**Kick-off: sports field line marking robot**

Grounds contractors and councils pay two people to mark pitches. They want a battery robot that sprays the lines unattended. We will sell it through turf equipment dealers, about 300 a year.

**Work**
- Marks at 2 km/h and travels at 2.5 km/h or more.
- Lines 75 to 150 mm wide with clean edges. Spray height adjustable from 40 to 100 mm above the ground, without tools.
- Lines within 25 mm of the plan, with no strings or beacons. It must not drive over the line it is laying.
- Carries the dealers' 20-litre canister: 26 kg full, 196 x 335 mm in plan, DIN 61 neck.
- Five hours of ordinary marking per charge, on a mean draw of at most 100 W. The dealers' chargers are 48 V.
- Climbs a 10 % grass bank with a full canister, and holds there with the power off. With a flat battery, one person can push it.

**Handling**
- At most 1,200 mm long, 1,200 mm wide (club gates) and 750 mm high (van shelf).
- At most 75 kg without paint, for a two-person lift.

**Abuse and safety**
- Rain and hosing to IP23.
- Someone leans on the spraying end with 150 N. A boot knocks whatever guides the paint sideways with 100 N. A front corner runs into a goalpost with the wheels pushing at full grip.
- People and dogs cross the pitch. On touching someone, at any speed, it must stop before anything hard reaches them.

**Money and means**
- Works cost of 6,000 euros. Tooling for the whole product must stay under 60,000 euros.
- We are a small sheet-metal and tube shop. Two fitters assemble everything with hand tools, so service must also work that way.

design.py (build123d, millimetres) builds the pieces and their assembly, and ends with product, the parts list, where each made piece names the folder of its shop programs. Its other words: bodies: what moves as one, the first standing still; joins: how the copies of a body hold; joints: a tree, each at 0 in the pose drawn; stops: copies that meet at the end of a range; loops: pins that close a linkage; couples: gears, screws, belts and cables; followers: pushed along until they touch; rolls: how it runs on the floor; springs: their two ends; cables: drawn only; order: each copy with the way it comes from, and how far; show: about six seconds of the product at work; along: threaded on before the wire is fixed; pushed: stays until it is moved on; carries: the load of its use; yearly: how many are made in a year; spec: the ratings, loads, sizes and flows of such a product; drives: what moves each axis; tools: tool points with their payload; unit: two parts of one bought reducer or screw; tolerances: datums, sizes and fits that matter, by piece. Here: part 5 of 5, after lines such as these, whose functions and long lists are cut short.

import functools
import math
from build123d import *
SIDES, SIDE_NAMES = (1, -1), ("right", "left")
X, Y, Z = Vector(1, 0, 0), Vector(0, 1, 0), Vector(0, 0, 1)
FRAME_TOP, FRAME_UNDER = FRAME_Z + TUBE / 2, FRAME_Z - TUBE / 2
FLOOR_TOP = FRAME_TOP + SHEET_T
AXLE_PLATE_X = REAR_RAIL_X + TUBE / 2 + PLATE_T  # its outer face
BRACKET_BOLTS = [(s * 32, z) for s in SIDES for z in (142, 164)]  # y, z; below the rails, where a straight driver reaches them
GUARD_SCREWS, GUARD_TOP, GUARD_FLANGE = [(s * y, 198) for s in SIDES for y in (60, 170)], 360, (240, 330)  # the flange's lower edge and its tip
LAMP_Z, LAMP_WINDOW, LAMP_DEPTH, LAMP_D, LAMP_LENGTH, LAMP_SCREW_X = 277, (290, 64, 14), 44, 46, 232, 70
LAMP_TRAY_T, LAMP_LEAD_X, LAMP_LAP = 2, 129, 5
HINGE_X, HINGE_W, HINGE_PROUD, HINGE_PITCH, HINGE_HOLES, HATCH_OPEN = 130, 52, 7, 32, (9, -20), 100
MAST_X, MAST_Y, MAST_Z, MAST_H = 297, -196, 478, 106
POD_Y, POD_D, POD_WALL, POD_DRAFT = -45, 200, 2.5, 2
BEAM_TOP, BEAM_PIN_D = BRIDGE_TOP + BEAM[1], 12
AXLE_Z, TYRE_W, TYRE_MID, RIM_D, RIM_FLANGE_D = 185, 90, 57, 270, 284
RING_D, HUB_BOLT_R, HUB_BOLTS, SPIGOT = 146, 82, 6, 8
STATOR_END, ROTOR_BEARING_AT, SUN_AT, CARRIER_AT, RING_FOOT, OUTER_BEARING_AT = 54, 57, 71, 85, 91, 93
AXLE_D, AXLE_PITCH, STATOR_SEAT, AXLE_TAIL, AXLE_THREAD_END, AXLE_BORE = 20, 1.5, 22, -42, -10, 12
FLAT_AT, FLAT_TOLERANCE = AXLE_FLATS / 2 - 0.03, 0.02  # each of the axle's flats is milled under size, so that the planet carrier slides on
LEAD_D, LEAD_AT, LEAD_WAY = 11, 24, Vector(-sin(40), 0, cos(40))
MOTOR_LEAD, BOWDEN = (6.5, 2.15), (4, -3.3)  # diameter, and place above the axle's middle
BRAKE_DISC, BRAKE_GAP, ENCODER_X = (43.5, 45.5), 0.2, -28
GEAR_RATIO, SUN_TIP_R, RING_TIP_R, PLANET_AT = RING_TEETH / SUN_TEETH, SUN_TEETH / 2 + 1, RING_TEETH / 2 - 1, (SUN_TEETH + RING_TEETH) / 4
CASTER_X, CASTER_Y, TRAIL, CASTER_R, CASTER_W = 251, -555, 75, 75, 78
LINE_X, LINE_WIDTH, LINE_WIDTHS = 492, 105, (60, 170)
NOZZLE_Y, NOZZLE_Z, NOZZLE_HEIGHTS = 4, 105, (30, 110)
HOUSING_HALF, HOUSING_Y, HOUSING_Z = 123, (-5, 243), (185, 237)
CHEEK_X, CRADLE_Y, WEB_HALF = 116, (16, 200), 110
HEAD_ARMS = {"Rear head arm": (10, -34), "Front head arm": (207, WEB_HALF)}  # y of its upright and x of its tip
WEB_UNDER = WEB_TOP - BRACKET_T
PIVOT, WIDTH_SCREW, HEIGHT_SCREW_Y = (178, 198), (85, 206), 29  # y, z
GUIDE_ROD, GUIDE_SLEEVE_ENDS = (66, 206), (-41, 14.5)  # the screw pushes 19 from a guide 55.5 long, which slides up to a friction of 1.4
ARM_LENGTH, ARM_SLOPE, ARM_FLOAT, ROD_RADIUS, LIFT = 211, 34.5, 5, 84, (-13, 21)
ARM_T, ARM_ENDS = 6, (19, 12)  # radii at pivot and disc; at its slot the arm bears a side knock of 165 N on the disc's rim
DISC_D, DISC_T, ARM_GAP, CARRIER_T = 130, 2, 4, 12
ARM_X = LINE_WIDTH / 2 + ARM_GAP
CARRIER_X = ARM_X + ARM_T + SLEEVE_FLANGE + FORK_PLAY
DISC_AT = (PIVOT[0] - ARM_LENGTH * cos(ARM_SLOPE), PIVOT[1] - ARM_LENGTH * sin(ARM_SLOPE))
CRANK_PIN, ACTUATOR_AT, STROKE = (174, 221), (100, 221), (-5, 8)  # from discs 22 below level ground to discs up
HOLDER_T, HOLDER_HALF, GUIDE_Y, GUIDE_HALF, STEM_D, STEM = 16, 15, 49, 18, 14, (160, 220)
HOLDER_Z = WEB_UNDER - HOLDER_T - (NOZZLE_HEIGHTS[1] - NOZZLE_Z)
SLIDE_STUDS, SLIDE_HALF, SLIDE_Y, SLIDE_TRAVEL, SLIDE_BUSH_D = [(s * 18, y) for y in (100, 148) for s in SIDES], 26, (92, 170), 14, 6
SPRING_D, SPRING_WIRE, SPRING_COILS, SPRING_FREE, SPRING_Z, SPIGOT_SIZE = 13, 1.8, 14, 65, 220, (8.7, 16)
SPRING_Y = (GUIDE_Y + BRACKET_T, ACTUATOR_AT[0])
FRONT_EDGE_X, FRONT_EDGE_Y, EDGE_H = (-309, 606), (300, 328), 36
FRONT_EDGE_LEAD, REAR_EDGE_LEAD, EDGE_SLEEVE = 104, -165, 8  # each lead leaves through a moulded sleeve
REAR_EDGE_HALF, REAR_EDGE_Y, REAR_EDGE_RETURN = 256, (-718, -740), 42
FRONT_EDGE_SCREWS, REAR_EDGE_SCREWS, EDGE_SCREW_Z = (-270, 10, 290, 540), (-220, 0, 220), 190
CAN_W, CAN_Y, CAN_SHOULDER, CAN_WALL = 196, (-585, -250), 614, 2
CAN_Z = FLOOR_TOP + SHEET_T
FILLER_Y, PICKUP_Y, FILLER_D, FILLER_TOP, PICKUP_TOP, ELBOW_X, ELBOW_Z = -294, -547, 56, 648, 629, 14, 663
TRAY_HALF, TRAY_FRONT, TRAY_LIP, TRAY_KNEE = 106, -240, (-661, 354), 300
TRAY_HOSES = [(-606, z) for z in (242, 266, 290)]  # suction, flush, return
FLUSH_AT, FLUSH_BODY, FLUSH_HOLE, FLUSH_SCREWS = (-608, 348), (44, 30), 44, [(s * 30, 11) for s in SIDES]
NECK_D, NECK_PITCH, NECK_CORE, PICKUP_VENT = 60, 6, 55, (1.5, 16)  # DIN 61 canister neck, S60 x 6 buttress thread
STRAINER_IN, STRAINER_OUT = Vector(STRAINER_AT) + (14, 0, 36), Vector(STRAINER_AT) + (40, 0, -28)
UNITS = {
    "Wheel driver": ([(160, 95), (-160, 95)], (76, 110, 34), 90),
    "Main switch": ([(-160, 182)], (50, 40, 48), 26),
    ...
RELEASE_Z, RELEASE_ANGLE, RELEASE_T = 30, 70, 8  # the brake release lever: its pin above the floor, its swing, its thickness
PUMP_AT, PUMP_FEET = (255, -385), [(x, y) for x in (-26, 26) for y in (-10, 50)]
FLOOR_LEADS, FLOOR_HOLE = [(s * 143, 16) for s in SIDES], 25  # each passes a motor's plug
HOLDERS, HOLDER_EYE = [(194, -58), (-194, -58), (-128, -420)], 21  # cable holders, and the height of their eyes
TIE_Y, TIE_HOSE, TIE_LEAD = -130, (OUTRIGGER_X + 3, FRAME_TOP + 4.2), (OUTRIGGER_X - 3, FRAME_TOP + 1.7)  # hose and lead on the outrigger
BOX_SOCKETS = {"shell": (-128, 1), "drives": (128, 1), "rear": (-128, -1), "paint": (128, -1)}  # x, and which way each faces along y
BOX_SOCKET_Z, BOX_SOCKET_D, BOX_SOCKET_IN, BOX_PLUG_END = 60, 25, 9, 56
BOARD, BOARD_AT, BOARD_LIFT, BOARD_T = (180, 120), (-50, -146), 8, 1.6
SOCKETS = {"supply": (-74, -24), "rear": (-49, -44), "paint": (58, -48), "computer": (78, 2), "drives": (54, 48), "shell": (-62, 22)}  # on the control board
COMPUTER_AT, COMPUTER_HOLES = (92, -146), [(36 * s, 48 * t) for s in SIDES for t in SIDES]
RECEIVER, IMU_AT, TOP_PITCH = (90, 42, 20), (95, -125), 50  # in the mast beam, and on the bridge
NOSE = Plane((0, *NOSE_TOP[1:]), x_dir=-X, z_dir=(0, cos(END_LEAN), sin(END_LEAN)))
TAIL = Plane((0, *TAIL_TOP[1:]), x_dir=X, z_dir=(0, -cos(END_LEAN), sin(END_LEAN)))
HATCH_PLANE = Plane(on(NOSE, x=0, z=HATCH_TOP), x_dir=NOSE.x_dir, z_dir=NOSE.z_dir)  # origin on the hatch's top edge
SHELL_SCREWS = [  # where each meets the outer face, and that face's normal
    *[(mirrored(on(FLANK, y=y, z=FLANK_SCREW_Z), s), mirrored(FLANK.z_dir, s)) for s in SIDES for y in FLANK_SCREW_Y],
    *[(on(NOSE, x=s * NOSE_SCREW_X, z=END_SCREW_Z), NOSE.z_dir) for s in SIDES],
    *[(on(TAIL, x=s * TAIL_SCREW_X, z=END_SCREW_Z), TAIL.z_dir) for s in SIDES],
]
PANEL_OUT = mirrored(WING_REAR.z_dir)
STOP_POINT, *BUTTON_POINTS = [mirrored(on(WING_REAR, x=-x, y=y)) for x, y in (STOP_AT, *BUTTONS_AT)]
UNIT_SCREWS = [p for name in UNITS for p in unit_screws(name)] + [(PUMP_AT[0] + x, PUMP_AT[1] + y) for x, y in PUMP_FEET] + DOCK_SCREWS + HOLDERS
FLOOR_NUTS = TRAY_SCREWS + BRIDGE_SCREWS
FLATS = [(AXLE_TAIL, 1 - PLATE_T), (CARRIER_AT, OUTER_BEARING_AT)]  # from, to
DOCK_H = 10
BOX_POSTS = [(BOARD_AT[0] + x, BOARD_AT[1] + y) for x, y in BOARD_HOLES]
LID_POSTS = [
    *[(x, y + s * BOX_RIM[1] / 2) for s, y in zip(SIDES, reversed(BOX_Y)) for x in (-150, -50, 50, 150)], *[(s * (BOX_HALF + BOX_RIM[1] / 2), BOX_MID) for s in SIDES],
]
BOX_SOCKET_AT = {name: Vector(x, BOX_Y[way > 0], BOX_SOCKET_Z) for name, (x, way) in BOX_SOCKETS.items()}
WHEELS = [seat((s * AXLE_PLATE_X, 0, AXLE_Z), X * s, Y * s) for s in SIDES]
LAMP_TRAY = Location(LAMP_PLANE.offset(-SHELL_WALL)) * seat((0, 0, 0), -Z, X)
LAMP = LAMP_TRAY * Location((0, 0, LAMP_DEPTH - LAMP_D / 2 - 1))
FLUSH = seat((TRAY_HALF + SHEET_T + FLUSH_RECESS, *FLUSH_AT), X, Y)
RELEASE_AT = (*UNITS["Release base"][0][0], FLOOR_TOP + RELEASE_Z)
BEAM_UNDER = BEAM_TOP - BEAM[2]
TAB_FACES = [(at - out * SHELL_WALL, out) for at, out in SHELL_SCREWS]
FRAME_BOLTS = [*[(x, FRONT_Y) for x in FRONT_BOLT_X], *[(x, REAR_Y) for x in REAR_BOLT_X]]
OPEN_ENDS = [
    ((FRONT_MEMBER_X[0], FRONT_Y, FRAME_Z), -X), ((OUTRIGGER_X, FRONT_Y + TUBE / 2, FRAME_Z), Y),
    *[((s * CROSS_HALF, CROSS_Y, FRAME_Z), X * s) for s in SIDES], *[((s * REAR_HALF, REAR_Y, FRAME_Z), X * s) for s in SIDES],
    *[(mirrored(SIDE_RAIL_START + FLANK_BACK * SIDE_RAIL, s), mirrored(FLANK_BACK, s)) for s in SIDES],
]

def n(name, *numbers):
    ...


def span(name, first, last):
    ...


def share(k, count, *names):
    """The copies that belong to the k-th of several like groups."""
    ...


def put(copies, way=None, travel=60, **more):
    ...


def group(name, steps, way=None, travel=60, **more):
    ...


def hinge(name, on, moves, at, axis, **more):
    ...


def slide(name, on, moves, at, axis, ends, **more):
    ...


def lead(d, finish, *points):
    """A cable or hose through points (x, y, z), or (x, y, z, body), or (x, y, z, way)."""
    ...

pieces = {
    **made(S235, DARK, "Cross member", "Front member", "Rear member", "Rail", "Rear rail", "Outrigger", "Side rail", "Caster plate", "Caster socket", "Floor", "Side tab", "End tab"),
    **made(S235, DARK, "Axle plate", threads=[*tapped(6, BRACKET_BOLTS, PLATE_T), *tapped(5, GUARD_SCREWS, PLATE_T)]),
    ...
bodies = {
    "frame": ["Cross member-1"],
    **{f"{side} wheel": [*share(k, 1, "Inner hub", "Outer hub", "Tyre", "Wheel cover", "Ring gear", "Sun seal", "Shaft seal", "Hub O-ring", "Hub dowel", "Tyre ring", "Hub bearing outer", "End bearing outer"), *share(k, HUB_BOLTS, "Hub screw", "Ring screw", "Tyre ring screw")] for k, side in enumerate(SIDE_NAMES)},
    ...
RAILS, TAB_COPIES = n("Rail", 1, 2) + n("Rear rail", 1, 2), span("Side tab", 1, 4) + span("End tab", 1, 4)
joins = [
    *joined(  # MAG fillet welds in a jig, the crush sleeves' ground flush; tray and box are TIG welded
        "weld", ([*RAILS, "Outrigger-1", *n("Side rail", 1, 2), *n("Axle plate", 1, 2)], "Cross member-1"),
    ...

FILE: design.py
WIDTH_TRAVEL = [(w - LINE_WIDTH) / 2 for w in LINE_WIDTHS]
NOZZLE_TRAVEL = [h - NOZZLE_Z for h in NOZZLE_HEIGHTS]
M8_LEAD = 1.25 / 360
joints = [
    *[hinge(f"{side} drive", "frame", f"{side} wheel", (s * (AXLE_PLATE_X + TYRE_MID), 0, AXLE_Z), -X) for s, side in zip(SIDES, SIDE_NAMES)],
    *[hinge(f"{side} rotor", "frame", f"{side} rotor", (s * (AXLE_PLATE_X + ROTOR_BEARING_AT + 7), 0, AXLE_Z), -X) for s, side in zip(SIDES, SIDE_NAMES)],
    *[hinge(f"{side} swivel", "frame", f"{side} fork", (s * CASTER_X, CASTER_Y, FRAME_TOP), Z) for s, side in zip(SIDES, SIDE_NAMES)],
    *[hinge(f"{side} caster", f"{side} fork", f"{side} caster", (s * CASTER_X, CASTER_Y - TRAIL, CASTER_R), -X) for s, side in zip(SIDES, SIDE_NAMES)],
    hinge("width knob", "frame", "width screw", (LINE_X, *WIDTH_SCREW), X, range=[t / M8_LEAD for t in WIDTH_TRAVEL], holds_by=["Knob washer-1", "Width knob-1"]),
    *[slide(f"{side} width", "frame", f"{side} carrier", (LINE_X + s * CARRIER_X, *GUIDE_ROD), X * s, WIDTH_TRAVEL) for s, side in zip(SIDES, ("outer", "inner"))],
    *[hinge(f"{side} arm", f"{side} carrier", f"{side} arm", (LINE_X + s * (CARRIER_X + CARRIER_T / 2), *PIVOT), -X, range=list(LIFT), holds_by="load") for s, side in zip(SIDES, ("outer", "inner"))],
    *[hinge(f"{side} disc", f"{side} arm", f"{side} disc", (LINE_X + s * (ARM_X + ARM_T), *DISC_AT), -X) for s, side in zip(SIDES, ("outer", "inner"))],
    hinge("crank", "frame", "crank", (LINE_X, *PIVOT), -X, range=[LIFT[0] - 3.5, LIFT[1]]),
    slide("overload", "frame", "actuator", (LINE_X, sum(SLIDE_Y) / 2, WEB_UNDER), Y, (-SLIDE_TRAVEL, 0), after={"disc lift": STROKE[1]}),
    slide("disc lift", "actuator", "actuator rod", (LINE_X, ACTUATOR_AT[0] + 55, ACTUATOR_AT[1]), Y, STROKE, after={"overload": 0}),
    hinge("height knob", "frame", "height screw", (LINE_X, HEIGHT_SCREW_Y, WEB_UNDER), Z, range=[-t / M8_LEAD for t in reversed(NOZZLE_TRAVEL)], holds_by=["Knob washer-2", "Height knob-1"]),
    slide("nozzle height", "frame", "nozzle", (LINE_X, HEIGHT_SCREW_Y, HOLDER_Z), Z, NOZZLE_TRAVEL),
    hinge("hatch", "frame", "hatch", HATCH_PLANE.offset(HINGE_PROUD).origin, X, range=[0, HATCH_OPEN], holds_by=["Hinge leaf-1", "Hinge base-1"]),
    slide("battery", "frame", "battery", (0, 80, FLOOR_TOP + DOCK_H), Y, (0, 330), comes_out=True, after={"hatch": HATCH_OPEN}, holds_by=["Battery-1", "Battery dock-1"]),
    hinge("brake release", "frame", "release lever", RELEASE_AT, -X, range=[0, RELEASE_ANGLE], holds_by=["Release lever-1", "Release base-1"]),
    hinge("strainer", "frame", "strainer", STRAINER_IN, X, range=[-3, 3], slack=True),  # it hangs free in the suction hose
]


def wheel_steps(k):
    """Everything inside the hub goes onto the axle in the open; the tyre goes onto the closed motor."""
    out, one, six = X * SIDES[k], lambda name: f"{name}-{k + 1}", lambda name: share(k, HUB_BOLTS, name)
    bearing = lambda name, number: [f"{name} bearing {ring}-{number}" for ring in ("inner", "outer")]
    rotor = [put(one("Rotor")), put(one("Encoder ring"), -out), put(bearing("Rotor", 2 * k + 1), out), put(bearing("Rotor", 2 * k + 2), out)]
    outer_hub = [put(one("Outer hub")), put(bearing("End", k + 1), -out), put(one("Hub dowel"), -out, 20)]
    inner_hub = [put(one("Inner hub")), put(bearing("Hub", k + 1), out), put(one("Shaft seal"), -out), put(one("Hub O-ring"), out, 20)]
    return [
        *group(one("wheel"), [
            put(one("Axle")), put(one("Stator key"), Y * SIDES[k], 20), put([one("Brake"), one("Brake disc")], out, 90), put(one("Stator"), out, 90), put(one("Stator circlip"), out),
            put(one("Encoder head"), out), put(share(k, 2, "Encoder screw"), out), *group(one("rotor"), rotor, out, 80), put(one("Rotor circlip"), out),
            put(one("Sun gear"), out), put(share(k, 3, "Sun screw"), out), put([one("Ring gear"), one("Sun seal"), one("Planet carrier")], out),
            *group(one("outer hub"), outer_hub, out, 80), put(six("Ring screw"), out, 30), *group(one("inner hub"), inner_hub, -out, 120), put(six("Hub screw"), -out, 70),
            put(one("Tyre"), -out, 160), put(one("Tyre ring"), -out, 70), put(six("Tyre ring screw"), -out, 30), put(one("Wheel cover"), out, 30),
            put(one("Axle sleeve"), -out), put(one("Axle bracket"), -out), put(one("Axle washer"), -out), put(one("Axle nut"), -out), put(one("Axle gland"), -out, 20),
        ], -Z, 280),
        put(share(k, len(BRACKET_BOLTS), "Bracket bolt"), -out, 20),
    ]


def caster_steps(k):
    out, one, two = X * SIDES[k], lambda name: f"{name}-{k + 1}", lambda name, j: f"{name}-{2 * k + j}"
    bearing = lambda name, j: [two(f"{name} bearing {ring}", j) for ring in ("inner", "outer")]
    wheel = [
        put(two("Caster rim", 1)), put(bearing("Caster", 1), X, 30), put(one("Wheel spacer"), -X, 80), put(one("Caster tyre"), -X, 90), put(two("Caster rim", 2), -X), put(bearing("Caster", 2), -X, 30),
        put(share(2 * k, 2, "Rim screw"), X), put(share(2 * k + 1, 2, "Rim screw"), -X), put(two("Fork spacer", 1), X, 15), put(two("Fork spacer", 2), -X, 15),
    ]
    return [
        put(bearing("Swivel", 1), -Z, 30), put(one("Stem spacer"), Z, 80), put(bearing("Swivel", 2), Z, 30),
        *group(one("caster"), [
            put(one("Caster fork")), put(one("Caster stem"), Z, 20), *group(one("caster wheel"), wheel, -Z, 120),
            put(one("Caster bolt"), out, 120), put(one("Caster nut"), -out, 30),
        ], -Z, 120),
        put(one("Stem collar"), Z, 30), put(one("Stem nut"), Z, 30),
    ]


def arm_steps(k):
    out, one, side = X * SIDES[k], lambda name: f"{name}-{k + 1}", ("Outer", "Inner")[k]
    inner_screw, outer_screw = share(k, 2, "Disc screw")
    return group(one("arm"), [
        put(one("Disc arm")), put(one("Arm sleeve"), out, 20), put(one("Arm nut"), -out, 20), put(one("Disc bush"), -out, 20), put(one("Disc circlip"), out, 15),
        *group(one("disc"), [put(one("Disc")), put(one("Disc pin"), out, 10), put(inner_screw, -out, 15)], -out, 25), put(one("Disc washer"), out, 10), put(outer_screw, out, 15),
        *group(one("carrier"), [put(f"{side} carrier-1"), put(one("Guide sleeve"), out)], -Y, 30), put(one("Stop pin"), -out, 25),
    ], out, 150)


head_steps = [
    put("Head cradle-1"), put("Housing nut-1", -Y, 10), put(span("Cradle stud", 3, 8) + span("Head stud", 1, 4), Z, 20),
    *group("nozzle", [
        put("Nozzle holder-1"), put("Height screw-1", Z, 120), put("Nozzle stem-1", -Z, 30), put("Stem screw-1", X, 15), put("Push fitting-1", Z, 20), put(["Nozzle body-1", "Nozzle cap-1"], -Z, 20),
    ], -Z, 80),
    *group("lift", [  # guide and slide go onto their studs together, with the spring squeezed between them
        put("Actuator slide-1"), put(n("Cradle stud", 1, 2), Z, 20), put(["Actuator case-1", "Actuator rod-1"], -Z), put(n("Cradle nut", 1, 2), -Z), put("Overload spring-1", -Y, 20),
        *group("guide", [put("Nozzle guide-1"), put("Spring post-1", -Y, 20)], -Y, 20),
    ], -Z, 110),
    put(span("Slide bush", 1, 4), -Z, 20), put(span("Cradle nut", 3, 8), -Z, 12),
    *group("linkage", [
        *group("crank", [
            put("Lift crank-1"), put("Crank pin-1", X, 70), put("Crank bush-1", -X, 10), put("Crank bush-2", X, 10), put(n("Shaft collar", 1, 2), -Z), put("Pivot shaft-1", X, 200), put(n("Rod collar", 1, 2), -Z), put("Lift rod-1", X, 200), put(span("Collar screw", 1, 4), -Z, 15),
        ], None, 0),
        put(["Width screw-1", "Pivot shaft-2"], Z, 30), *arm_steps(0), *arm_steps(1),
    ], -Z, 130),
    put(n("Shaft bush", 1, 3, 5), X, 45), put(n("Shaft bush", 2, 4, 6), -X, 30), put(span("Bush clip", 1, 6), -Z, 30),
    put("Spray housing-1", Z, 70), put("Housing screw-1", Y, 20), put("Housing latch-1", Y, 20),
    put("Knob washer-1", X, 20), put("Width knob-1", X, 20), put("Knob screw-1", Y, 15), put("Knob seat-1", Z, 20), put("Knob washer-2", Z, 20), put("Height knob-1", Z, 20), put("Knob screw-2", X, 15),
]


def mast_steps(k):
    """The antenna is plugged in and screwed on while the lead's lower end hangs free; the post is then turned onto the mast from inside the shell."""
    one = lambda name: f"{name}-{k + 1}"
    antenna = [put(one("Antenna")), put(one("Antenna plug"), -Z, 40)]
    return [*group(one("mast"), [put(one("Mast")), put(one("Mast rib"), -Y, 25), *group(one("antenna"), antenna, Z, 50)], Z, 40), put(one("Mast post"), -Z, 40)]


pod_steps = [
    put("Pod bowl-1"), put("Pod window-1", -Y, 12), put("Stereo camera-1", path=[[0, -30, 0], [0, 0, 60]]), put(n("Camera screw", 1, 2), -Z, 20), put(["Radio antenna-1", "Pod gasket-1"], Z),
    put("Pod pedestal-1", -Z, 40), put(span("Pod pillar", 1, 4), -Z, 120), put(span("Bowl screw", 1, 4), Z),
    *group("cap", [put("Pod cap-1"), put(n("Pod insert", 1, 2), -Z, 10)], Z, 30), put(n("Cap screw", 1, 2), -Z),
]

# The shell is finished on the bench. For service it lifts off as one, after its eight screws and the one plug behind the hatch.
shell_steps = [
    put("Shell-1"), put(n("Hatch stop", 1, 2), -NOSE.z_dir, 20), put("Hatch-1", NOSE.z_dir, 30),
    put(n("Hinge base", 1, 2) + n("Hinge leaf", 1, 2), NOSE.z_dir, 30), put(span("Hinge screw", 1, 8), -NOSE.z_dir, 20),
    put(["Stop button-1", *n("Push button", 1, 2)], PANEL_OUT), put(["Stop button nut-1", *n("Button nut", 1, 2)], -PANEL_OUT), put("Deck grommet-1", Z, 10),
    *mast_steps(0), *mast_steps(1), *group("pod", pod_steps, Z, 30), put(span("Pod post", 1, 4), -Z, 20),
    *group("beam", [put("Mast beam-1"), put(["RTK receiver-1", *n("Beam pin", 1, 2)], -Z), put(n("Module screw", 3, 4) + n("Beam bolt", 1, 2), Z, 20)], -Z, 300), put(n("Post nut", 1, 2), -Z, 30),
]

# Clinch nuts, studs and standoffs are pressed into the loose pieces, before welding.
tray_steps = [
    put("Canister tray-1"), put("Canister stop-1", Z, 150), put("Tray side-1", -X), *group("valve side", [put("Valve side-1"), put(n("Valve stud", 1, 2), -X, 35)], X, 60),
    put(span("Tray grommet", 1, len(TRAY_HOSES)), X, 10), put("Valve spacer-1", X, 35), put("Flush valve-1", X, 30), put(n("Valve nut", 1, 2), X, 20), put("Well seal-1", Z, 20),
    put("Lamp tray-1", TAIL.z_dir), put(["Lamp lens-1", *n("Lamp cap", 1, 2)], TAIL.z_dir), put(n("Lamp nut", 1, 2), -TAIL.z_dir, 20),
]

box_steps = [
    put("Electronics box-1"), put(span("Standoff", 1, len(BOX_POSTS)) + span("Computer stud", 1, 4), -Z, 12), put(span("Box stud", 1, 4), Z, 20), put("Box end-1", X, 20), put("Box end-2", -X, 20),
    *group("rim", [put("Box rim-1"), put(span("Lid standoff", 1, len(LID_POSTS)), -Z, 10)], Z, 20),
    put("Thermal pad-1", Z, 100), put(["Control board-1", "Computer-1"], Z, 100), put(span("Board screw", 1, len(BOX_POSTS)) + span("Computer nut", 1, 4), Z, 100),
    *[step for k, (x, way) in enumerate(BOX_SOCKETS.values()) for step in (
        put(f"Box socket-{k + 1}", Y * way, 15), put(f"Socket nut-{k + 1}", path=[[0, -12 * way, 0], [-math.copysign(10, x), 0, 0], [0, 0, 60]]),
    )],
    put("Lid gasket-1", Z, 10), put("Electronics lid-1", Z, 10), put(span("Lid screw", 1, len(LID_POSTS)), Z, 15),
]

order = [
    put("Cross member-1"), put(RAILS, Z), put(n("Side rail", 1, 2), Z), put("Outrigger-1", Z), put("Front member-1", Z), put("Rear member-1", Z), put(n("Axle plate", 1, 2), -Z, 90),
    put(n("Caster plate", 1, 2), Z), put(n("Caster socket", 1, 2), Z, 80), *group("floor", [put("Floor-1"), put(span("Floor nut", 1, len(FLOOR_NUTS)), -Z, 10)], Z, 60),
    *[step for k, (tab, (_, out)) in enumerate(zip(TAB_COPIES, TAB_FACES)) for step in group(f"tab-{k + 1}", [put(tab), put(f"Tab nut-{k + 1}", -out, 10)], Z, 60)],
    put([f"{name}-1" for name in HEAD_ARMS], X), put(span("Crush sleeve", 1, len(FRAME_BOLTS)), Z, 40),
    *[put(f"Tube plug-{k + 1}", out, 12) for k, (_, out) in enumerate(OPEN_ENDS)], put(span("Floor grommet", 1, len(FLOOR_LEADS)), Z, 10),
    put([*n("Wheel driver", 1, 2), "Pump-1", "Battery dock-1", *span("Cable holder", 1, len(HOLDERS)), *[f"{name}-1" for name in UNITS if name not in ("Wheel driver", "Release base")]], Z),
    put(["Release base-1", "Release lever-1"], Z), put(span("Unit screw", 1, len(UNIT_SCREWS)), -Z, 20),
    *group("front bumper", [put("Front carrier-1"), put("Front safety edge-1", Y), put(span("Edge screw", 1, 4), -Y, 20)], Y, 90),
    *group("rear bumper", [put("Rear carrier-1"), put("Rear safety edge-1", -Y), put(span("Edge screw", 5, 7), Y, 20)], -Y, 90),
    put(span("Frame bolt", 1, 5), Z), put(span("Frame washer", 1, 5), -Z, 20), put(span("Frame nut", 1, 5), -Z, 20),
    *group("tray", tray_steps, Z, 100), put(span("Floor screw", 1, 4), Z), *group("box", box_steps, Z, 90), put(span("Box nut", 1, 4), -Z, 20),
    *[put(f"Harness plug-{k + 1}", Y * way, 20) for k, (_, way) in enumerate(BOX_SOCKETS.values())],
    *group("bridge", [put("Bridge-1"), put("IMU-1", Z), put(n("Module screw", 1, 2), -Z, 20)], Z, 120), put(span("Floor screw", 5, 8), Z, 20),
    *[step for k, side in enumerate(SIDE_NAMES) for step in (put(f"{side.title()} guard-1", Z, 40), put(share(k, len(GUARD_SCREWS), "Guard screw"), X * SIDES[k], 20))],
    *caster_steps(0), *caster_steps(1), *wheel_steps(0), *wheel_steps(1),
    {"group": "head", "steps": head_steps}, put("@head", path=[[0, 0, 50], [300, 0, 0]]), put(span("Head nut", 1, 4), -Z, 20), put("Cable tie-1", in_place="tied"), put("Battery-1", Y, 300),
    *group("shell", shell_steps, Z, 320),
    *[step for k, (_, out) in enumerate(SHELL_SCREWS) for step in (put(f"Shell washer-{k + 1}", out, 10), put(f"Shell screw-{k + 1}", out, 20))],
    *group("canister", [
        put(["Canister-1", "Filler cap-1"]),
        *group("pickup", [
            put("Pickup cap-1"), put("Cap gasket-1", -Z, 30), put(n("Cap elbow", 1, 2), Z, 20), put(n("Elbow nut", 1, 2), -Z, 30), put(["Pickup tube-1", "Return tube-1"], -Z, 35),
        ], path=[[0, 0, 3 * NECK_PITCH], [0, 0, 410]], lead=NECK_PITCH, at=[0, PICKUP_Y, PICKUP_TOP]),
    ], Z, 260),
    put("Strainer-1", -Y),
]

# Supply rails, and what hangs on them:
#   48 V, battery (12 Ah, 30 A fuse) -> main switch -> contactor -> two wheel drivers (6 A rated and 13 A peak each; 2 x 4 mm2).
#     The pre-charge relay bridges the contactor through 33 ohm (1.7 A at most). The contactor closes once both drivers report a full DC link
#     over CAN, on 3 V or less (20 A); if they don't within a second, the relay opens again.
#   24 V 10 A, converter (fed ahead of the contactor) -> rear plug -> control board, which splits it over four plug-in fuses:
#     2 A: computer (which feeds camera and RTK receiver) and logic, 0.9 A.
#     1 A: lamp, diverter valve, IMU and the stop circuit, 0.5 A.
#     2 A, behind the stop relays: two brakes, the coils of contactor and pre-charge relay, the drivers' two permits and the shut-off valve, 1.1 A.
#     3 A, behind the stop relays: pump (0.83 A, limited to 1.25) and lift actuator (0.5 A, limited to 1), each on an H-bridge.
#   3.3 V, made on the control board for its logic; 5 V from each driver for its Hall sensors and encoder, and from the receiver for the antennas.
#   Each hub motor's hybrid cable carries three phases, Hall sensors, encoder and brake through the hollow axle, and plugs into its driver.
#   The stop button's two contacts each drop one of two force-guided relays in series: that opens the contactor, takes both permits
#     from the drivers, sets the brakes and stops the paint. Only a fresh press of the start button closes them again, and only if both relays
#     and the contactor (by its mirror contact) have opened. The brake release lever's switch drops them too.
#   A pressed, cut or shorted safety edge makes both drivers brake and bars that way of travel, so the robot can back off;
#     the controller reads the edges as well, and opens contactor and brakes if the wheels run on.
#   The edges give 18 (front) and 12 (rear). The drivers limit travel to 0.69 m/s ahead and 0.15 in reverse, and the camera slows the robot to 0.2 m/s
#     within 1.5 m of anything ahead, or when it can't see. Full, down a 10 % bank, on 320 N of grip and after 25 ms, it stops from the last two in 8 and 13.
#     In a turn on the spot the controller holds the wheels to 0.05 m/s, since the tail's corners move 2.9 times as fast.
# Mean power over a day's marking, with half a canister at 2 km/h: wheels 46 W, pump at part speed 12, coils held at half voltage and relays 9,
#   computer 15, receiver, camera, IMU and lamp 7, converter's loss 4: 93 W, or 5.7 h on 92% of 576 Wh. Full and at 2.5 km/h it takes 120 W.
POWER, SIGNAL, HOSE = "#d4561c rubber", "black rubber", "#9a9c9e plastic"
BOARD_TOP, PLUG_Z, PORT_Z = FLOOR_TOP + BOARD_LIFT + BOARD_T, FLOOR_TOP + BOX_SOCKET_Z, FLOOR_TOP + 18
(VALVE_X, DIVERTER_Y), (_, SHUT_OFF_Y) = UNITS["Diverter valve"][0][0], UNITS["Shut-off valve"][0][0]
RECEIVER_Z = BEAM_UNDER - RECEIVER[2] / 2


def header(name):
    return BOARD_AT[0] + SOCKETS[name][0], BOARD_AT[1] + SOCKETS[name][1], BOARD_TOP, Z


def to_socket(name, dx=0):
    """The back of a socket, inside the box."""
    at, way = BOX_SOCKET_AT[name], Y * BOX_SOCKETS[name][1]
    return at.X + dx, at.Y - way.Y * BOX_SOCKET_IN, PLUG_Z, way


def from_plug(name, dx=0, dz=0):
    at, way = BOX_SOCKET_AT[name], Y * BOX_SOCKETS[name][1]
    return [(at.X + dx, at.Y + way.Y * (BOX_PLUG_END + run), PLUG_Z + dz, way) for run in (0, 5)]


def over_computer(name):
    x, y, _, _ = header(name)
    return lead(6, SIGNAL, header(name), (x + 36, y, PLUG_Z, X), (96, y - 12 * BOX_SOCKETS[name][1], PLUG_Z, X), to_socket(name))


def held(k, dx, way):
    """Through the eye of a cable holder."""
    return [(HOLDERS[k][0] + dx, HOLDERS[k][1] + way.Y * dy, FLOOR_TOP + HOLDER_EYE, way) for dy in (-4, 4)]


def tied(at):
    """Along the outrigger, under the cable tie."""
    return [(at[0], TIE_Y + dy, at[1], Y) for dy in (-35, 45)]


def placed(place, point, way):
    """A point and a way that are given in a piece's own coordinates."""
    return *(place * Location(point)).position, (place * Location(way)).position - place.position


def through_axle(k, cable, run, dx):
    """From inside the hub, along the axle and up through the floor."""
    (_, y), (x, floor_y) = cable, FLOOR_LEADS[k]
    slant = [placed(WHEELS[k], Vector(0, y, LEAD_AT) + LEAD_WAY * along, -LEAD_WAY) for along in (run, 7)]
    return [*slant, *[placed(WHEELS[k], (0, y, z), -Z) for z in (LEAD_AT - 7, AXLE_TAIL - 2)], (x + SIDES[k] * dx, floor_y, FRAME_TOP, Vector(-SIDES[k] * 0.25, 0.6, 1))]


def motor_leads(k):
    (x, y), wheel = FLOOR_LEADS[k], WHEELS[k]
    return [
        lead(MOTOR_LEAD[0], SIGNAL, *through_axle(k, MOTOR_LEAD, 33, 2.5), (x, y + 24, FLOOR_TOP + 12, Y)),
        lead(2, SIGNAL, placed(wheel, Vector(0, 0, LEAD_AT) + LEAD_WAY * 33, LEAD_WAY), placed(wheel, (ENCODER_X + 2, 0, STATOR_END), LEAD_WAY)),  # its branch to the encoder
    ]


def release_cable(k, *rest):
    return lead(BOWDEN[0], SIGNAL, *through_axle(k, BOWDEN, 26, -3.5), (SIDES[k] * 113, 50, 236, Y), *rest)


def button_lead(at, length, dx):
    back, below = at - PANEL_OUT * length, at - PANEL_OUT * (length + 22) + Vector(14, 14, 0)
    return lead(3, SIGNAL, *from_plug("shell", dx, -4), (-150 + dx, 0, 300), (-190 + dx, -70, 355), (-200 + dx, -235, 372), tuple(below), (*back, PANEL_OUT))


def mast_lead(s):
    """Inside the beam from the receiver, and up the post and the mast."""
    inside = [(s * x, MAST_Y - 13, RECEIVER_Z, X * s) for x in (RECEIVER[0] / 2, 215)]
    return lead(4, SIGNAL, *inside, (s * (MAST_X - 20), MAST_Y, 400, X * s), (s * MAST_X, MAST_Y, BEAM_TOP - 15, Z), (s * MAST_X, MAST_Y, MAST_Z + MAST_H - 17, Z))


def to_receiver(dx, dz):
    """Round under the beam's front flange, beside the bridge."""
    return [(-208 + dx, MAST_Y + 30, 401, -Y), (-185, MAST_Y + 10, RECEIVER_Z + dz, X), (-RECEIVER[0] / 2, MAST_Y + 13, RECEIVER_Z + dz, X)]


def through_tray(k, way):
    return [(TRAY_HALF + 1 + way.X * run, *TRAY_HOSES[k], way) for run in (-9, 9)]


def flush_port(s):
    return placed(FLUSH, (s * 10, 0, FLUSH_BODY[1] + 8), Z)


cables = [
    lead(7, POWER, (-86, -47, 224), (-150, -47, 224)),  # dock to fuse
    lead(7, POWER, (-168, -15, 237.5, Z), (-170, 22, 268), (-166, 110, 264), (-160, 162, 250, Y)),  # fuse to main switch
    lead(7, POWER, (-175, 182, 257.5, Z), (-196, 145, 286), (-202, 50, 252), *held(1, -3.6, -Y), (-203, -170, 252), (-194, -305, 296), (-164, -340, 265.5, -Z)),  # main switch to contactor
    lead(7, POWER, (-148, -332, 265.5, Z), (-168, -295, 312), (-186, -200, 300), *held(1, 3.6, Y), (-188, 40, 230, Y)),  # contactor to left driver
    lead(7, POWER, (-133, -332, 265.5, Z), (-130, -296, 306), (-128, -258, 312, Y), (-98, -231, 312, X), (156, -231, 312, X), (188, -200, 300, Y), *held(0, 0, Y), (188, 40, 230, Y)),  # contactor to right driver
    lead(6, POWER, (-175, -360, 225), (-220, -360, 225)),  # contactor's input to converter
    *[lead(3, POWER, (x, -382, 226), (x, -400, 226)) for x in (-168, -152)],  # contactor's input and output to the pre-charge relay
    *[cable for k in (0, 1) for cable in motor_leads(k)],
    release_cable(0, (113, 150, 228, Y), (140, 180, 224, X)),
    release_cable(1, (-112, 172, 222, Y), (-80, 206, 212.5, X), (90, 206, 212.5, X), (140, 194, 216, X)),
    # inside the box
    lead(5, POWER, header("supply"), (-126, -178, PLUG_Z - 8), to_socket("rear", -4)),
    lead(5, SIGNAL, header("rear"), (-102, -178, PLUG_Z - 6), to_socket("rear", 4)),
    lead(5, SIGNAL, header("shell"), (-116, -116, PLUG_Z - 10), to_socket("shell", -4)),
    over_computer("drives"), over_computer("paint"),
    lead(4, SIGNAL, header("computer"), (COMPUTER_AT[0] - 44, -144, 238, X)),
    lead(4, SIGNAL, (COMPUTER_AT[0] - 44, -125, 246, -X), (-95, -115, PLUG_Z, -X), to_socket("shell", 4)),  # camera and receiver
    # rear plug
    lead(5, POWER, *from_plug("rear", -4, -2), (-152, -298, 250), (-195, -304, 228, -X), (-220, -304, 226, -X)),  # converter
    lead(3, SIGNAL, *from_plug("rear", 0, -5), (-130, -298, 254), (-134, -318, 245, -Y)),  # contactor's coil and mirror contact
    lead(3, SIGNAL, *from_plug("rear", 1, 5), (-118, -322, 268), (-118, -378, 250), (-128, -400, 238), (-145, -407, 230, -X)),  # pre-charge relay's coil
    lead(3, SIGNAL, *from_plug("rear", 4, -2), (-117, -320, 252), (-117, -380, 233), *held(2, -2, -Y), (-160, -560, 214), (-165, -664, 212.5, -Y), (-165, -682, 205), (REAR_EDGE_LEAD, REAR_EDGE_Y[0] + 6, EDGE_SCREW_Z, -Y)),  # rear safety edge
    lead(3, SIGNAL, *from_plug("rear", 4, 2), (-117, -320, 260), (-117, -380, 240), *held(2, 2, -Y), *[placed(LAMP_TRAY, (-LAMP_LEAD_X, 0, z), -Z) for z in (LAMP_DEPTH + 10, LAMP_DEPTH - 6)], placed(LAMP, (-LAMP_LENGTH / 2, 0, 0), X)),  # lamp
    # paint plug
    lead(4, SIGNAL, *from_plug("paint", 4, 3), (170, -296, 276), (232, -286, 262), (255, -310, 257.5, -Y)),  # pump
    lead(3, SIGNAL, *from_plug("paint", 0, -4), (138, -295, 266), (VALVE_X, SHUT_OFF_Y + 16, 266, -Y)),  # shut-off valve
    lead(3, SIGNAL, *from_plug("paint", -4, 2), (119, -320, 274), (124, -385, 272), (VALVE_X, DIVERTER_Y + 16, 266, -Y)),  # diverter valve
    lead(3, SIGNAL, *from_plug("paint", 4, -2), (165, -290, 254), (215, -255, 238), (325, -226, 215), *tied(TIE_LEAD), (380, -34, 212), (410, -4, 225, X), (450, -4, 225, X), (465, 12, 223, Y), (465, 60, 218, Y), (465, 96, 217, Y), (LINE_X - 12, ACTUATOR_AT[0] + 14, 217, X, "actuator")),  # lift actuator
    # drives plug
    lead(5, SIGNAL, *from_plug("drives", 0, -4), (128, 14, 250), (128, 40, 232, Y)),  # CAN, brakes and inhibits to the right driver
    lead(5, SIGNAL, (128, 150, 218, Y), (116, 186, 213.5), (80, 198, 212.5, -X), (-80, 198, 212.5, -X), (-116, 186, 213.5), (-128, 150, 218, -Y)),  # and on to the left one
    lead(3, SIGNAL, *from_plug("drives", -5, -1), (104, 40, 244), (104, 160, 222), (104, 229, 216, Y), (104, 254, 203), (FRONT_EDGE_LEAD, FRONT_EDGE_Y[0] - 6, EDGE_SCREW_Z, Y)),  # front safety edge
    lead(3, SIGNAL, *from_plug("drives", -4, 3), (114, 40, 252), (116, 148, 240, Y), (140, 170, 234, X)),  # release lever's switch
    lead(3, SIGNAL, *from_plug("drives", 3, 3), (126, 4, 296, Z), (104, -48, 400), (IMU_AT[0], -80, 420, -Y), (IMU_AT[0], IMU_AT[1] + 20, 420, -Y)),  # IMU
    # shell plug, and the leads that stay in the shell
    button_lead(STOP_POINT, 44, -3.5), button_lead(BUTTON_POINTS[0], 30, 0), button_lead(BUTTON_POINTS[1], 30, 3.5),
    lead(4, SIGNAL, *from_plug("shell", 3, 2), (-120, 4, 298, Z), (-85, -30, 396), (-20, -66, 420), (-2, -92, 420, -Y), (-2, -109, 440, Z), (-2, -109, 552, Z), (-2, -80, 580), (-2, -35, 578), (0, POD_Y + 50, 568, Y)),  # camera
    lead(4, SIGNAL, *from_plug("shell", -3, 2), (-140, 4, 302, Z), (-190, -70, 375), *to_receiver(0, -4)),  # RTK receiver

    lead(3, SIGNAL, (0, POD_Y - 12, 554, -Y), (5, -90, 565, -Y), (2.5, -109, 550, -Z), (2.5, -109, 440, -Z), (2.5, -130, 422, -Y), (-30, -158, 420, -X), (-170, -152, 414, -X), *to_receiver(-5, 2)),  # radio antenna
    *[mast_lead(s) for s in SIDES],
    # paint hoses: strainer, pump and diverter; from there by the shut-off valve to the nozzle, or by the flush valve back to stir the canister
    lead(8, HOSE, (-ELBOW_X, PICKUP_Y - 70, ELBOW_Z, -Y), (-ELBOW_X, PICKUP_Y - 86, ELBOW_Z, -Y), (-6, -662, 625), (*STRAINER_IN, -Z, "strainer")),
    lead(8, HOSE, (*STRAINER_OUT, -Z, "strainer"), (62, -628, 380), (50, -597, 285, -Z), *through_tray(0, X), (165, -590, 245), (200, -540, 252), (246, -505, 257.5), (PUMP_AT[0], PUMP_AT[1] - 87, FLOOR_TOP + 48, Y)),
    lead(8, HOSE, (PUMP_AT[0] - 47, PUMP_AT[1] - 55, FLOOR_TOP + 30, -X), (VALVE_X + 18, PUMP_AT[1] - 55, PORT_Z, -X)),
    lead(8, HOSE, (VALVE_X, DIVERTER_Y + 30, PORT_Z), (VALVE_X, SHUT_OFF_Y - 30, PORT_Z)),
    lead(8, HOSE, (VALVE_X, SHUT_OFF_Y + 30, PORT_Z, Y), (200, -232, 224, X), (310, -227, 224, X), *tied(TIE_HOSE), (386, -44, 240), (460, -8, 268, Vector(1, 0.4, 0)), (LINE_X, NOZZLE_Y, STEM[1] + 16, -Z, "nozzle"), (LINE_X, NOZZLE_Y, STEM[1] + 3, -Z, "nozzle")),
    lead(8, HOSE, (VALVE_X, DIVERTER_Y - 30, PORT_Z, -Y), (144, -522, 280), placed(FLUSH, (FLUSH_BODY[0] / 2 + 8, -13, 18), -X)),
    lead(8, HOSE, flush_port(1), (190, -602, 319, -Z), (160, *TRAY_HOSES[2], -X), *through_tray(2, -X), (66, -606, 326, Z), (46, -610, 440), (28, -660, 580), (17, -666, 628, Z), (ELBOW_X, PICKUP_Y - 86, ELBOW_Z, Y), (ELBOW_X, PICKUP_Y - 70, ELBOW_Z, Y)),
    lead(8, HOSE, flush_port(-1), (203, -616, 307, -Z), (162, *TRAY_HOSES[1], -X), *through_tray(1, -X), (30, -618, 232, -X), (-98, -622, 222, -X)),  # the flush tail lies in the well, and lifts out into a bucket
]

product = {
    "name": "Sports field line marking robot",
    "yearly": 300,
    "pieces": pieces,
    "bodies": bodies,
    "joins": joins,
    "joints": joints,
    "stops": [
        *[{"joint": f"{side} width", "at": WIDTH_TRAVEL[0], "between": [f"{side.title()} carrier-1", "Width screw-1"]} for side in ("outer", "inner")],
        *[{"joint": f"{side} width", "at": WIDTH_TRAVEL[1], "between": [f"Guide sleeve-{k + 1}", f"Shaft bush-{k + 5}"]} for k, side in enumerate(("outer", "inner"))],
        {"joint": "nozzle height", "at": NOZZLE_TRAVEL[0], "between": ["Nozzle holder-1", "Nozzle guide-1"]},
        {"joint": "nozzle height", "at": NOZZLE_TRAVEL[1], "between": ["Nozzle holder-1", "Head cradle-1"]},
        *[{"joint": f"{side} arm", "at": LIFT[0], "between": [f"Stop pin-{k + 1}", f"{side.title()} carrier-1"]} for k, side in enumerate(("outer", "inner"))],
        *[{"joint": "overload", "at": at, "between": ["Actuator slide-1", "Slide bush-1"]} for at in (-SLIDE_TRAVEL, 0)],
        {"joint": "hatch", "at": 0, "between": ["Hatch-1", "Hatch stop-1"]},
        *[{"joint": "brake release", "at": at, "between": ["Release lever-1", "Release base-1"]} for at in (0, RELEASE_ANGLE)],
    ],
    "couples": [
        *[{"follows": f"{side} rotor", "drive": f"{side} drive", "ratio": -GEAR_RATIO, "between": [f"Sun gear-{k + 1}", f"Ring gear-{k + 1}"], "unit": True} for k, side in enumerate(SIDE_NAMES)],
        {"follows": "outer width", "drive": "width knob", "ratio": M8_LEAD, "between": ["Outer carrier-1", "Width screw-1"], "left": True},
        {"follows": "inner width", "drive": "width knob", "ratio": M8_LEAD, "between": ["Inner carrier-1", "Width screw-1"]},
        {"follows": "nozzle height", "drive": "height knob", "ratio": -M8_LEAD, "between": ["Nozzle holder-1", "Height screw-1"]},
    ],
    "loops": [{"between": ["actuator rod", "crank"], "type": "slot", "at": [LINE_X, *CRANK_PIN], "axis": list(X), "along": list(Z)}],
    "followers": [
        {"joint": f"{side} arm", "between": [f"Disc arm-{k + 1}", "Lift rod-1"], "pushed": True} for k, side in enumerate(("outer", "inner"))  # they sink again by their own weight
    ],
    "springs": [{"copy": "Overload spring-1", "from": ["frame", [LINE_X, SPRING_Y[0], SPRING_Z]], "to": ["actuator", [LINE_X, SPRING_Y[1], SPRING_Z]]}],
    "rolls": {"along": list(Y), "wheels": [*[[f"{side} drive", f"Tyre-{k + 1}"] for k, side in enumerate(SIDE_NAMES)], *[[f"{side} caster", f"Caster tyre-{k + 1}"] for k, side in enumerate(SIDE_NAMES)]]},
    "drives": [
        *[{"joint": f"{side} drive", "by": [f"Stator-{k + 1}", f"Rotor-{k + 1}"], "rated": 20, "peak": 40, "speed": 260, "brake": True} for k, side in enumerate(SIDE_NAMES)],
        {"joint": "disc lift", "by": ["Actuator case-1", "Actuator rod-1"], "rated": 150, "peak": 200, "speed": 4, "brake": True},
    ],
    "tools": [{"on": "Canister tray-1", "at": [0, sum(CAN_Y) / 2, 380], "payload_kg": 26}, {"on": "Nozzle cap-1", "at": [LINE_X, NOZZLE_Y, NOZZLE_Z], "payload_kg": 0}],
    "carries": [{"on": ["Canister tray-1"], "newtons": 260}],
    "tolerances": {"Axle": {"features": [{"at": [s * FLAT_AT, 0, sum(FLATS[1]) / 2], "place": FLAT_TOLERANCE} for s in SIDES]}},
    "cables": cables,
    "order": order,
    "show": [
        {"move": {"height knob": 40 / M8_LEAD}, "seconds": 1},
        {"move": {"roll": 900, "outer disc": 790, "inner disc": 790}, "seconds": 2, "steady": True},
        {"move": {"roll": 1400, "disc lift": STROKE[1], "overload": 0}, "seconds": 1.1, "steady": True},
        {"move": {"right swivel": 60, "left swivel": 60, "width knob": WIDTH_TRAVEL[1] / M8_LEAD}, "seconds": 0.8},
        {"move": {"right swivel": 0, "left swivel": 0, "disc lift": 0, "overload": 0}, "seconds": 0.8},
        {"move": {"roll": 2000, "outer disc": 1320, "inner disc": 1320}, "seconds": 1.3, "steady": True},
    ],
    "spec": {
        "size": [1068, 1023, 672], "grams": 65000, "volts": 48, "watts": 100, "run_hours": 5, "ip": 23,
        "loads": [  # a hand on the spray head, a boot against a disc, the tyres' whole grip against the bumper's tip, and the motor's peak torque
            {"on": "Spray housing-1", "newtons": 150, "way": list(-Z), "at": [LINE_X + CHEEK_X, sum(CRADLE_Y) / 2, HOUSING_Z[1]]},
            {"on": "Disc arm-1", "newtons": 100, "way": list(-X), "at": [LINE_X + ARM_X + ARM_T, *DISC_AT]},
            {"on": "Front carrier-1", "newtons": 320, "way": list(-Y), "at": [FRONT_EDGE_X[1] - 20, FRONT_EDGE_Y[0], EDGE_SCREW_Z]},
            {"joint": "right drive", "newton_metres": 40},
        ],
        "flows": [  # from the canister's floor to the suction hose, and from the pressure hose to the spray tip
            {"of": "water-based paint", "bar": 0, "in": [-ELBOW_X, PICKUP_Y, CAN_Z + 12], "out": [-ELBOW_X, PICKUP_Y - 64, ELBOW_Z], "bore": 4},
            {"of": "water-based paint", "bar": 4, "in": [LINE_X, NOZZLE_Y, STEM[1]], "out": [LINE_X, NOZZLE_Y, NOZZLE_Z + 1], "bore": 0.8},
        ],
    },
}
